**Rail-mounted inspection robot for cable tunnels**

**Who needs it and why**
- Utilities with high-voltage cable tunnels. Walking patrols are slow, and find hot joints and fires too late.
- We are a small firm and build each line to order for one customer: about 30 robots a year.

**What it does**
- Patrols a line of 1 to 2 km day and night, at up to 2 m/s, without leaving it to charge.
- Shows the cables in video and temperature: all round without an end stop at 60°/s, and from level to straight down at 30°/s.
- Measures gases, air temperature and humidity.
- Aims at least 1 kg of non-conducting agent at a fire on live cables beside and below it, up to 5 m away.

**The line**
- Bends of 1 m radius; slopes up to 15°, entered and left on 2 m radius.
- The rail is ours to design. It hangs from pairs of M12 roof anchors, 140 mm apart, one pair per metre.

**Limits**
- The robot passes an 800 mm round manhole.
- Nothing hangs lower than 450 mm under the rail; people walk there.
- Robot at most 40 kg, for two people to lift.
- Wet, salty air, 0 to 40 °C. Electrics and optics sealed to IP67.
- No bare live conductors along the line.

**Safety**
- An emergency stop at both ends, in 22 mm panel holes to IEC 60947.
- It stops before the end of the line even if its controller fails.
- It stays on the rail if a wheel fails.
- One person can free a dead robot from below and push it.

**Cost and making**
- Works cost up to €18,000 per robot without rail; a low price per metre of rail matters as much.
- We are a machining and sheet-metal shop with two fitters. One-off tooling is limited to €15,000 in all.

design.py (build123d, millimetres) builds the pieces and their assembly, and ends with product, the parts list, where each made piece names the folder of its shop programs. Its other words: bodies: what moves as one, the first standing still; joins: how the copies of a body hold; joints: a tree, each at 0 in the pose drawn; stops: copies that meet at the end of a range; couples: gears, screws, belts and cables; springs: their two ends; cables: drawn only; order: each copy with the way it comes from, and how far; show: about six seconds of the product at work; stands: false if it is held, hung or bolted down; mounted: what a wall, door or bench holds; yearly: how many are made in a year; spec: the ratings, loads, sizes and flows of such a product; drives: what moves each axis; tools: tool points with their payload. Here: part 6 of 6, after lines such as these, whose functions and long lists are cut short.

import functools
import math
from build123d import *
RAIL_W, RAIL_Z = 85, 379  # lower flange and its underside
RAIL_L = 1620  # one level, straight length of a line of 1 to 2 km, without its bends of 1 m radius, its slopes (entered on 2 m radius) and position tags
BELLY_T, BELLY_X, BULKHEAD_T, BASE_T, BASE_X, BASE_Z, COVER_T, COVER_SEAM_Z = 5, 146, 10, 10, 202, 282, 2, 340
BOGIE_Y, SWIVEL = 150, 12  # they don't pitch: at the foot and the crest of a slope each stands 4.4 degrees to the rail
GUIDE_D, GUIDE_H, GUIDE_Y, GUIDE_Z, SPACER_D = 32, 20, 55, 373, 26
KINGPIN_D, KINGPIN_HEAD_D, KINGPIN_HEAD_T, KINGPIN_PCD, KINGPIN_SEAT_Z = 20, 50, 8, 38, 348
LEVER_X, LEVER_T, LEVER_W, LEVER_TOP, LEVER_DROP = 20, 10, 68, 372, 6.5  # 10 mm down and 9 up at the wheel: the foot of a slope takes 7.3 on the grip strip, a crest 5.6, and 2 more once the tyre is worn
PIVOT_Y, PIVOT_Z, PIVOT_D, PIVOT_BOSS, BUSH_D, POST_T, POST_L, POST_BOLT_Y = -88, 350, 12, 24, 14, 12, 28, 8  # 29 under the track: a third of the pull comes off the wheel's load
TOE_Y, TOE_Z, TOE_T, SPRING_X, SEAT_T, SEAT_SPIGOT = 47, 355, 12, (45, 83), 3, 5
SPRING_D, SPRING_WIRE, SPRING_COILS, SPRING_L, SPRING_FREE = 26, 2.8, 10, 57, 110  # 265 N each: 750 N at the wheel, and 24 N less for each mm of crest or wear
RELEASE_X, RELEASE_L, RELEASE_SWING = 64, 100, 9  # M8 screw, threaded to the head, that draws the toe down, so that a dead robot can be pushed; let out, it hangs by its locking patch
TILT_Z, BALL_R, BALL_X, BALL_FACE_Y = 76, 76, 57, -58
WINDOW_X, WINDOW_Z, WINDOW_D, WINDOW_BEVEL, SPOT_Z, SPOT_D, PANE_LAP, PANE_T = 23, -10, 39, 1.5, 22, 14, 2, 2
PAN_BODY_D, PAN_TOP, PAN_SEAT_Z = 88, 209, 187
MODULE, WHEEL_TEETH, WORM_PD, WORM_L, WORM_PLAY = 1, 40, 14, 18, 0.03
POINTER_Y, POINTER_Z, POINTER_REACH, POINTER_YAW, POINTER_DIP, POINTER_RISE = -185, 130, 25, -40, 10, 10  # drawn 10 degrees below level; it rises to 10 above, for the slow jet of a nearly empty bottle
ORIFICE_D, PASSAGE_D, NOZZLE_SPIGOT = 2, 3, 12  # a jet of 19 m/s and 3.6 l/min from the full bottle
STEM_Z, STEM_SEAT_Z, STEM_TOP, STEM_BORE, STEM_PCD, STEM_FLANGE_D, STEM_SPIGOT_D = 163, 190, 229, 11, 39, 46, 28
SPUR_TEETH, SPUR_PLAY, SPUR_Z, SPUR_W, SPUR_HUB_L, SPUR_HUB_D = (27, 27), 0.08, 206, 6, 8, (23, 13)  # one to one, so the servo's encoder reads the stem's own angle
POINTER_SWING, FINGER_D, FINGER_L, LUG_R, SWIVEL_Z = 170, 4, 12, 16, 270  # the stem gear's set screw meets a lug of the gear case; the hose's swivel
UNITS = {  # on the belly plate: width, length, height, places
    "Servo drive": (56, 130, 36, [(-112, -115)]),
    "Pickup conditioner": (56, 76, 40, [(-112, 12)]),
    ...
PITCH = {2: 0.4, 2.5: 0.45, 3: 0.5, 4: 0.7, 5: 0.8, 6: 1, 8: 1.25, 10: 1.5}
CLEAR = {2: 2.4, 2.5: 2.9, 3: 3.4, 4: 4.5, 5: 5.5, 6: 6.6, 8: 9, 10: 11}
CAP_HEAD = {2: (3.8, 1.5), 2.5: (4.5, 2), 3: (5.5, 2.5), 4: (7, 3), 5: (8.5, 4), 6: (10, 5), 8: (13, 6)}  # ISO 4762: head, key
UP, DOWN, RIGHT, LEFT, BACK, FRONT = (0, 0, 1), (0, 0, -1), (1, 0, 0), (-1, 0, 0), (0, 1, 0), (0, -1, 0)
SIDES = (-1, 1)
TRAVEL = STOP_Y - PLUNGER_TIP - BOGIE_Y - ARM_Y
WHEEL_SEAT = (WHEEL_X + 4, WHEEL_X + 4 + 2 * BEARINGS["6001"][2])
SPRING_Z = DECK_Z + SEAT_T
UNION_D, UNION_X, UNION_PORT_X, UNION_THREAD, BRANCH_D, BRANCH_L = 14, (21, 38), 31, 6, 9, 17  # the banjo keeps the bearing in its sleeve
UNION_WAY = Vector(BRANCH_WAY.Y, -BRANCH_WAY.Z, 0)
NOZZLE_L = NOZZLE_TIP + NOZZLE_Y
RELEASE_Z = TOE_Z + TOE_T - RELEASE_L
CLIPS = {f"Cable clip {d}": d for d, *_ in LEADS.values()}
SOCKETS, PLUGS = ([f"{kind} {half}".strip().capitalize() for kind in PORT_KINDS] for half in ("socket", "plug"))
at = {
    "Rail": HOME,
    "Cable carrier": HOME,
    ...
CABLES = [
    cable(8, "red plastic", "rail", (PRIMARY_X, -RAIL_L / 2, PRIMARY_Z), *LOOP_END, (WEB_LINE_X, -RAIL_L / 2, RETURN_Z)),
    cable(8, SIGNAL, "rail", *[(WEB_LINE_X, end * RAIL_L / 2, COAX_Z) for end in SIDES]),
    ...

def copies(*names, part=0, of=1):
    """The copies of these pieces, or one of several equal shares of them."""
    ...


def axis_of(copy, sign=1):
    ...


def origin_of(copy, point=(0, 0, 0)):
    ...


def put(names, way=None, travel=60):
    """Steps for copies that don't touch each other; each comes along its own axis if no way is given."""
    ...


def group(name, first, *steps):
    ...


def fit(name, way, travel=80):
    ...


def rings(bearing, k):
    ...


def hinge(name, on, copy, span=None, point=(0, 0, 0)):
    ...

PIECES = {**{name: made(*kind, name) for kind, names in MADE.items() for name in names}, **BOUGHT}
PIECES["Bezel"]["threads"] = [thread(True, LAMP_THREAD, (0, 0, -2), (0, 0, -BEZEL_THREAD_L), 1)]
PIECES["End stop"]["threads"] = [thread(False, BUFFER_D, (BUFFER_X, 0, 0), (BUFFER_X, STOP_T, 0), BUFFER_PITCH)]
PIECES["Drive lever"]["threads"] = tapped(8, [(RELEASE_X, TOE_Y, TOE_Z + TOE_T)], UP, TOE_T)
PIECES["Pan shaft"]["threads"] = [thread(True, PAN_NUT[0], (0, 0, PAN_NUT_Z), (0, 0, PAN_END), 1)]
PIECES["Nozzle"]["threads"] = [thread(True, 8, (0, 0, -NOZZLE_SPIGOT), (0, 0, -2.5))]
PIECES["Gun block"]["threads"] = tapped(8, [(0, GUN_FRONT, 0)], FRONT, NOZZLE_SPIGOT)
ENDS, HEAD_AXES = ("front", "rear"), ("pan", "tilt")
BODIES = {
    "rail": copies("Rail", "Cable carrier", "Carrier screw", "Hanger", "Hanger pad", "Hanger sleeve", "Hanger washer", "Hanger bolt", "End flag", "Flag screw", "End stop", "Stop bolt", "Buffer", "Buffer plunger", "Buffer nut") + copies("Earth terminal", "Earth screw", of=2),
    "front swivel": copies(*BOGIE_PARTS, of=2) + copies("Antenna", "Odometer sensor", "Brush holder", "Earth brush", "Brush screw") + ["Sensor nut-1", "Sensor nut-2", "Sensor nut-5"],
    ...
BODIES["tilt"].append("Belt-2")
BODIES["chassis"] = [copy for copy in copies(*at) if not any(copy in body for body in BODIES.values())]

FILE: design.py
def pairs(a, b, how):
    """Each copy of a with the copy of b that it belongs to."""
    return [[copy, f"{b}-{k * len(at[b]) // len(at[a]) + 1}", how] for k, copy in enumerate(copies(a))]


JOINS = [
    *pairs("Wheel tyre", "Wheel hub", "overmould"), *pairs("Drive tyre", "Drive hub", "overmould"),
    *pairs("Wheel bearing outer", "Wheel hub", "press"), *pairs("Swivel bearing outer", "Column", "press"), *pairs("Worm bearing inner", "Worm", "press"),
    *pairs("Pan bearing outer", "Pan housing", "press"), *pairs("Stem bearing outer", "Stem housing", "press"), *pairs("Tilt bearing outer", "Ball back", "press"),
    *pairs("Pan seal", "Pan housing", "press"), *pairs("Tilt seal", "Ball back", "press"), *pairs("Stem seal", "Stem housing", "press"), *pairs("Lid seal", "Pod plate", "press"), *pairs("Pivot bush", "Drive lever", "press"),
    *pairs("Stem liner", "Stem", "glue"), *pairs("Pan liner", "Pan shaft", "glue"), *pairs("Tilt liner", "Drive trunnion", "glue"), *pairs("Cable seal", "Drive trunnion", "press"),
    *pairs("Encoder ring", "Worm wheel", "glue"), ["Odometer ring-1", "Wheel hub-2", "glue"],
    ["Slip ring rotor-1", "Pan shaft-1", "glue"],  # with silicone, so that it floats and can be pulled
    ["Neck socket-1", "Pan liner-1", "glue"], ["Gear case-1", "Belly plate-1", "glue"],
    ["Bearing sleeve-1", "Fork-1", "glue"],  # bearing and union stem are put in dry before the epoxy sets, and line it up
    *[[f"{name}-1", "Ball front-1", "glue"] for name in ("Face plate", "Video window", "Thermal window", "Spot window", "Spot lamp")],
    ["Tag reader-1", "Hood-1", "glue"], ["Climate probe-1", "Probe holder-1", "glue"],
    *pairs("Bottle strap", "Extinguisher", "clamp"), ["Battery strap-1", "Battery-1", "clamp"],
]

SIN_DROP, COS_DROP = math.sin(math.radians(LEVER_DROP)), math.cos(math.radians(LEVER_DROP))
HEAD_EDGE = math.sqrt(CAP_HEAD[8][0] ** 2 - CLEAR[8] ** 2) / 2  # where the release screw's head meets the slot's rim
RELEASE_TURN = 10 * math.floor(((BASE_Z - PIVOT_Z + (TOE_Y - PIVOT_Y - HEAD_EDGE) * SIN_DROP) / COS_DROP + PIVOT_Z - RELEASE_Z) / PITCH[8] * 36)
JOINTS = [
    {"name": "travel", "type": "slide", "on": "rail", "moves": "chassis", "at": [0, 0, RAIL_Z], "axis": [0, 1, 0], "range": [-TRAVEL, TRAVEL]},
    # The swivels have no stop: the rail steers them, 9 degrees in a bend and not at all on this straight; the range is the room that the body leaves
    *[hinge(f"{end} swivel", "chassis", f"Kingpin-{k + 1}", [-SWIVEL, SWIVEL], (0, 0, KINGPIN_SEAT_Z - 10)) for k, end in enumerate(ENDS)],
    *[hinge(f"load wheel {k + 1}", f"{ENDS[k // 2]} swivel", f"Wheel hub-{k + 1}", point=(0, 0, sum(WHEEL_SEAT) / 2)) for k in range(4)],
    *[hinge(f"guide roller {k + 1}", f"{ENDS[k // 4]} swivel", f"Guide roller-{k + 1}", point=(0, 0, GUIDE_H / 2)) for k in range(8)],
    hinge("drive arm", "chassis", "Pivot pin-1", [-LEVER_DROP, 0], (0, 0, LEVER_X + LEVER_W / 2)),  # the straight rail ends it at 0; over a crest it rises, and the release screw's head stops it at 6 degrees
    {"name": "release", "type": "screw", "on": "drive arm", "moves": "release", "at": [RELEASE_X, TOE_Y, TOE_Z + TOE_T / 2], "axis": [0, 0, 1], "pitch": PITCH[8], "range": [0, RELEASE_TURN], "after": {"drive arm": -LEVER_DROP}},
    hinge("drive wheel", "drive arm", "Drive hub-1"),
    hinge("pan", "chassis", "Pan shaft-1", point=(0, 0, PAN_SEAT_Z)),  # endless, through the slip ring
    # Both tilt axes have no stop: their ranges are limits set on their absolute encoders
    hinge("tilt", "pan", "Drive trunnion-1", [-15, 90]),
    *[hinge(f"{axis} {part}", on, f"{piece}-{k + 1}") for k, (axis, on) in enumerate(zip(HEAD_AXES, ("chassis", "tilt"))) for part, piece in (("worm", "Worm"), ("rotor", "Stepper shaft"))],
    hinge("pointer pan", "chassis", "Stem-1", [-POINTER_SWING - POINTER_YAW, POINTER_SWING - POINTER_YAW], (0, 0, STEM_SEAT_Z)),
    hinge("pointer pinion", "chassis", "Stem pinion-1"),
    {**hinge("pointer tilt", "pointer pan", "Union stem-1", [-POINTER_DIP - POINTER_RISE, 90 - POINTER_DIP]), "axis": axis_of("Union stem-1", -1)},
]
COUPLES = [
    {"follows": "drive wheel", "drive": "travel", "between": ["Drive tyre-1", "Rail-1"], "friction": True},
    *[{"follows": f"load wheel {k + 1}", "drive": "travel", "between": [f"Wheel tyre-{k + 1}", "Rail-1"], "friction": True} for k in range(4)],
    *[{"follows": f"{axis} worm", "drive": axis, "ratio": WHEEL_TEETH, "between": [f"Worm-{k + 1}", f"Worm wheel-{k + 1}"]} for k, axis in enumerate(HEAD_AXES)],
    *[{"follows": f"{axis} rotor", "drive": f"{axis} worm", "between": [f"Motor pulley-{k + 1}", f"Worm pulley-{k + 1}"], "belt": f"Belt-{k + 1}"} for k, axis in enumerate(HEAD_AXES)],
    {"follows": "pointer pinion", "drive": "pointer pan", "ratio": -SPUR_TEETH[0] / SPUR_TEETH[1], "between": ["Stem pinion-1", "Stem gear-1"]},
]


def cheek_steps(k):
    share = lambda *names: copies(*names, part=k, of=4)
    out, inward = axis_of(f"Wheel axle-{k + 1}"), axis_of(f"Wheel axle-{k + 1}", -1)
    wheel = group(f"wheel {k + 1}", share("Wheel hub"), put(share("Wheel tyre")), put(rings("Wheel", 2 * k + 1), inward), put(rings("Wheel", 2 * k), inward), put(share("Wheel snap ring")), put(copies("Odometer ring") * (k == 1)))
    return wheel + group(
        f"cheek {k + 1}", share("Bogie cheek"), put(share("Wheel axle"), inward, 80), put(share("Axle washer")), put(share("Axle nut")), fit(f"wheel {k + 1}", inward), put(share("Axle circlip")),
        put(copies("Odometer sensor") * (k == 1), out), put(["Sensor nut-5"] * (k == 1)), put(share("Fall hook"), (0, SIDES[k // 2], 0)), put(share("Hook screw")), put(share("Guide spacer"), DOWN),
        *[put([f"Guide roller-{n}", f"Guide sleeve-{n}"], DOWN) for n in (2 * k + 1, 2 * k + 2)], put(share("Guide bolt"), travel=80),
        put(copies("Brush holder", "Earth brush") * (k == 0), FRONT), put(copies("Brush screw") * (k == 0)))


def bogie_steps(k):
    share = lambda *names: copies(*names, part=k, of=2)
    return (cheek_steps(2 * k) + cheek_steps(2 * k + 1)
            + group(f"shelf {k + 1}", share("Shelf"), put(copies(("Antenna", "Pickup")[k])), put(share("Pickup screw")))
            + group(f"switch {k + 1}", share("Switch bracket"), put(share("End switch")), put([f"Sensor nut-{2 * k + 1}"], LEFT), put([f"Sensor nut-{2 * k + 2}"]))
            + group(f"column {k + 1}", share("Column"), put(rings("Swivel", k), DOWN, 80), put(share("Swivel snap ring")))
            + group(f"bogie {k + 1}", share("Bogie beam"), put(share("Kingpin"), DOWN), put(share("Kingpin screw")), put(share("Roll pad")), put(share("Roll pad screw")), fit(f"cheek {2 * k + 1}", UP), fit(f"cheek {2 * k + 2}", UP),
                    put(share("Cheek bolt")), fit(f"shelf {k + 1}", UP), fit(f"switch {k + 1}", UP), put(share("Shelf screw"))))


def worm_steps(k):
    share, axis = lambda *names: copies(*names, part=k, of=2), HEAD_AXES[k]
    out, back = axis_of(f"Worm-{k + 1}"), axis_of(f"Worm-{k + 1}", -1)
    return (group(f"{axis} wheel", share("Worm wheel"), put(share("Encoder ring"), axis_of(f"Worm wheel-{k + 1}", -1)))
            + group(f"{axis} worm", share("Worm"), put(rings("Worm", 2 * k), back), put(rings("Worm", 2 * k + 1), out))
            + group(f"{axis} drive", share("Worm case"), fit(f"{axis} worm", out, 70), put(share("Worm shim"), back), put(share("Worm cap"), back), put(share("Motor plate")), put(share("Case screw")), put(share("Encoder reader"), back), put(share("Reader screw")),
                    put(share("Stepper", "Stepper shaft"), back), put(share("Stepper screw")), put(share("Worm pulley")), put(share("Worm pulley screw"), travel=15), put(share("Motor pulley")), put(share("Motor pulley screw"), travel=15),
                    [{"put": share("Belt"), "in_place": "wound"}]))  # the endless belt goes on with the motor's pulley, and the motor is slid to tighten it


def each(*names, way=None, travel=60):
    return [step for name in names for step in put(copies(name), way, travel)]


def through_hatch(names, slide):
    """Into the fork's open left arm from behind, and then along its axis."""
    return [{"put": names, "path": [[v * far for v in axis_of(copy)] for copy, far in (("Union-1", slide), ("Hatch screw-1", 60))]}]


def warning_steps(k):
    """Scanner, flasher and stop button, in the face or the tail."""
    share, out, inward = lambda *names: copies(*names, part=k, of=2), (0, SIDES[k], 0), (0, -SIDES[k], 0)
    return (put(share("Scanner", "Scanner band", "Scanner window"), out) + put(share("Scanner screw"), travel=15) + put(share("Flasher", "Red lens", "Blue lens"), inward) + put(share("Flasher screw"))
            + put(share("Stop button", "Stop button head")) + put(share("Stop button nut")))


ORDER = [
    *group("drive hub", copies("Drive hub"), each("Drive tyre", way=LEFT)),
    *group("drive", copies("Drive lever"), each("Pivot bush"), put(copies("Reducer", "Servo motor", "Servo output"), RIGHT, 120), each("Servo screw"), fit("drive hub", LEFT), each("Hub washer", "Hub screw"),
           put(copies("Spring seat", part=1, of=2)), put(copies("Seat screw", part=1, of=2))),
    *bogie_steps(0), *bogie_steps(1), *worm_steps(0), *worm_steps(1),
    *group("cameras", copies("Camera tray"), each("Video camera", "Thermal camera", "Camera screw")),
    *group("ball front", copies("Ball front"), each("Video window", "Thermal window", "Spot window", "Face plate"), each("Spot lamp", way=BACK), fit("cameras", BACK), each("Tray screw", "Head board post", "Head board nut", travel=15), each("Head board", way=DOWN), each("Head board screw")),
    *group("ball back", copies("Ball back"), fit("tilt drive", FRONT, 100), each("Tilt case seal", "Tilt case screw"), put(rings("Tilt", 0)), put(rings("Tilt", 1)), each("Tilt seal"), fit("tilt wheel", FRONT)),
    *group("drive trunnion", copies("Drive trunnion"), put(["Wheel key-2"], BACK), each("Tilt liner", "Cable seal")),
    *group("head", copies("Yoke"), each("Pan shaft", "Neck screw"), put(["Wheel key-1"], LEFT), each("Pan liner", "Neck socket"), fit("ball back", DOWN, 140), each("Idle trunnion"), fit("drive trunnion", RIGHT), each("Trunnion screw"),
           [{"put": copies("Wheel circlip"), "path": [[-6, 0, 0], [0, -70, 0]]}], each("Ball O-ring", way=FRONT), fit("ball front", FRONT), each("Ball screw"), put(["Yoke cover-1"], LEFT), put(["Yoke cover-2"], RIGHT), each("Yoke cover screw")),
    *group("pan housing", copies("Pan housing"), each("Pan seal", way=DOWN), put(rings("Pan", 0)), put(rings("Pan", 1)), each("Pan snap ring")),
    *group("slip ring", copies("Slip ring plate"), put(copies("Slip ring", "Slip ring rotor")), each("Slip ring screw")),
    *group("gun", copies("Gun block"), put(copies("Laser", "Laser lens")), put(["Gun screw-2"]), put(["Bond terminal-2"]), put(["Bond screw-2"])),
    *group("pointer", copies("Fork"), through_hatch(copies("Bearing sleeve"), 9.5), fit("gun", DOWN), put(["Pointer servo-2", "Pointer servo shaft-2"], axis_of("Pointer servo-2", -1), 80), put(copies("Pod screw", part=1, of=2), travel=100), put(["Gun screw-1"]),
           through_hatch(rings("Gun", 0), 9), through_hatch(copies("Union", "Union stem"), 18), each("Nozzle seal", "Nozzle"), each("Stem", "Stem liner", travel=70), each("Fork screw", travel=15),
           each("Fork hatch", way=axis_of("Hatch screw-1")), each("Hatch screw", "Barrel cap"), each("Cap screw", travel=15)),  # the hose is pushed home before the hatch goes on
    *group("stem housing", copies("Stem housing"), each("Stem seal", way=DOWN), put(rings("Stem", 0)), put(rings("Stem", 1)), each("Stem snap ring")),
    *group("pointer drive", copies("Pod plate"), each("Lid seal"), put(["Pointer servo-1", "Pointer servo shaft-1"], UP), put(copies("Pod screw", of=2)), each("Stem pinion", way=DOWN), each("Gear screw", travel=15)),
    *group("drip cover", copies("Drip cover"), each("Cable gland", "Breather"), each("Gland nut", travel=15), each("Drip cover O-ring", way=DOWN)),
    *group("control box", copies("Control box"), *[put([f"Shock mount-{n}", f"Mount plate-{n}", f"Mount plate-{n + 4}"], DOWN) for n in (1, 2, 3, 4)],
           each("Mount seal", "Upper mount screw", "Control board", "Computer", "Board screw", *SOCKETS, *PLUGS, "Box O-ring", "Box lid", "Lid screw")),
    *group("probe", copies("Probe holder"), each("Climate probe")),
    *group("belly", copies("Belly plate"), each("Pan O-ring", way=DOWN), fit("pan housing", DOWN), each("Pan housing screw", "Pan collar"), fit("pan drive", UP), each("Pan case seal", "Pan case screw"),
           fit("pan wheel", RIGHT, 70), fit("head", DOWN), [{"put": copies("Pan nut"), "path": [[0, 0, 8], [70, 0, 0]]}], each("Slip ring post"), fit("slip ring", UP), put(copies("Post screw")[:2]), each(*UNITS, "Speaker", "Unit screw"),
           fit("drip cover", UP, 120), each("Drip cover screw"), fit("control box", UP), each("Lower mount screw"), fit("probe", DOWN), each("Probe screw"), fit("stem housing", UP), each("Stem housing screw"), fit("pointer", DOWN), each("Stem spacer", "Stem circlip", "Stem gear"), each("Stop screw", travel=15),
           each("Pod post", "Gear case"), fit("pointer drive", UP), put(copies("Post screw")[2:5]), each("Swivel post"), put(copies("Hose swivel", "Hose swivel rotor")), put(copies("Post screw")[5:])),
    *group("hood", copies("Hood"), each("Tag reader", way=BACK)),
    *group("face", copies("Right mask"), each("Left mask", way=LEFT), warning_steps(0), fit("hood", FRONT), each("Hood screw"),
           *[put(copies("Headlight", "Headlight reflector", "Headlight LED", "Headlight lens", part=k, of=2), BACK) for k in (0, 1)], each("Bezel", "Microphone"), each("Microphone nut", travel=15)),
    *group("tail", copies("Left tail"), each("Right tail", way=RIGHT), warning_steps(1), each("Key switch", "Key switch nut")),
    *group("robot", copies("Base plate"), each(*CLIPS, "Clip screw", "Pivot post", "Post bolt"), put(["Earth terminal-2", "Bond terminal-1"]), put(["Earth screw-2", "Bond screw-1"]), put(copies("Spring seat", of=2)), put(copies("Seat screw", of=2)),
           each("Preload spring"), fit("drive", UP, 100), each("Release screw", travel=110),
           each("Pivot pin", way=LEFT, travel=110), each("Pivot circlip", travel=15), fit("column 1", UP), fit("column 2", UP), each("Column bolt"), fit("bogie 1", UP), fit("bogie 2", UP), each("Kingpin washer", "Kingpin nut"),
           each("Cradle", "Cradle bolt"), put(copies("Extinguisher", "Extinguisher valve"), UP), each("Bottle strap", "Bottle strap screw", "Battery", "Battery strap", "Battery strap screw", travel=90),
           put(["Bulkhead-1"], FRONT), put(["Bulkhead-2"], BACK), each("Bulkhead screw"), fit("belly", DOWN, 120), each("Belly screw"),
           fit("face", FRONT), fit("tail", BACK), each("Mask screw"),
           put(["Side cover-1"], RIGHT), put(["Side cover-2"], LEFT), each("Shoulder cover", travel=190), each("Cover screw")),
    {"put": ["Rail-1"]}, *each("Cable carrier", way=LEFT), *each("Carrier screw", "End flag", "Flag screw"), *put(["Earth terminal-1"]), *put(["Earth screw-1"]),
    *each("Hanger sleeve"), *put(copies("Hanger pad", of=2)), *each("Hanger"), *put(copies("Hanger pad", part=1, of=2)), *each("Hanger washer", "Hanger bolt"),
    *fit("robot", FRONT, RAIL_L / 2 + 330),  # it goes on with the release screw drawn in, which is let out on the rail
    *put(copies("End stop")[::2], LEFT), *put(copies("End stop")[1::2], RIGHT), *each("Stop bolt"),
    *[step for k in range(4) for step in put(copies("Buffer", "Buffer plunger", part=k, of=4), (0, SIDES[k // 2], 0), 100)], *each("Buffer nut", travel=100),
]

product = {
    "name": "Rail-hung tunnel inspection robot",
    "yearly": 30,
    "pieces": PIECES,
    "bodies": BODIES,
    "joins": JOINS,
    "joints": JOINTS,
    "stops": [
        {"joint": "travel", "at": -TRAVEL, "between": ["Bogie cheek-2", "Buffer plunger-2"]},
        {"joint": "travel", "at": TRAVEL, "between": ["Bogie cheek-4", "Buffer plunger-4"]},
        {"joint": "drive arm", "at": -LEVER_DROP, "between": ["Drive lever-1", "Base plate-1"]},
        {"joint": "release", "at": RELEASE_TURN, "between": ["Release screw-1", "Base plate-1"]},
        *[{"joint": "pointer pan", "at": side * POINTER_SWING - POINTER_YAW, "between": ["Stop screw-1", "Gear case-1"]} for side in SIDES],
    ],
    "couples": COUPLES,
    "springs": [{"copy": f"Preload spring-{k + 1}", "from": ["chassis", [x, TOE_Y, SPRING_Z]], "to": ["drive arm", [x, TOE_Y, SPRING_Z + SPRING_L]]} for k, x in enumerate(SPRING_X)],
    "drives": [
        {"joint": "travel", "by": ["Servo motor-1", "Servo output-1"], "rated": 175, "peak": 500, "speed": 2000, "brake": True},  # 1.27 N m x 6 x 0.92 on a radius of 40; under 750 N the tyre passes 235 N on wet aluminium (friction 0.35) and 520 on the dry grip strip (0.9)
        {"joint": "pan", "by": ["Stepper-1", "Stepper shaft-1"], "rated": 2.5, "peak": 4, "speed": 60},  # a third to a half of 0.26 N m x 80 x 0.4
        {"joint": "tilt", "by": ["Stepper-2", "Stepper shaft-2"], "rated": 2.5, "peak": 4, "speed": 30},
        {"joint": "pointer pan", "by": ["Pointer servo-1", "Pointer servo shaft-1"], "rated": 0.55, "peak": 1, "speed": 30},
        {"joint": "pointer tilt", "by": ["Pointer servo-2", "Pointer servo shaft-2"], "rated": 0.6, "peak": 1.1, "speed": 60},
    ],
    "tools": [
        {"on": "Face plate-1", "at": [0, BALL_FACE_Y, TILT_Z + WINDOW_Z], "payload_kg": 0.4},
        {"on": "Nozzle-1", "at": origin_of("Nozzle-1", (0, 0, NOZZLE_L)), "payload_kg": 0.1},
    ],
    "cables": CABLES,
    "order": ORDER,
    "show": [
        {"move": {"travel": 300, "pan": 80, "tilt": 20}, "seconds": 1.6},
        {"move": {"travel": -300, "pan": -100, "tilt": 45, "pointer pan": 100}, "seconds": 2.2},
        {"light": True, "seconds": 0.3},
        {"move": {"pan": -45, "tilt": 60, "pointer pan": -10, "pointer tilt": 50}, "seconds": 1.4},
        {"move": {"travel": 0, "pan": 0, "tilt": 0, "pointer pan": 0, "pointer tilt": 0}, "seconds": 1.5},
    ],
    "stands": False,
    "mounted": copies("Hanger"),
    "spec": {
        "grams": 40000,
        "volts": 48,
        "flows": [{"of": "extinguishing liquid FK-5-1-12", "bar": 12, "in": origin_of("Union-1", Vector(0, 0, UNION_PORT_X) + UNION_WAY * (BRANCH_L - 2)), "out": origin_of("Nozzle-1", (0, 0, NOZZLE_L - 4)), "bore": ORIFICE_D}],
    },
}
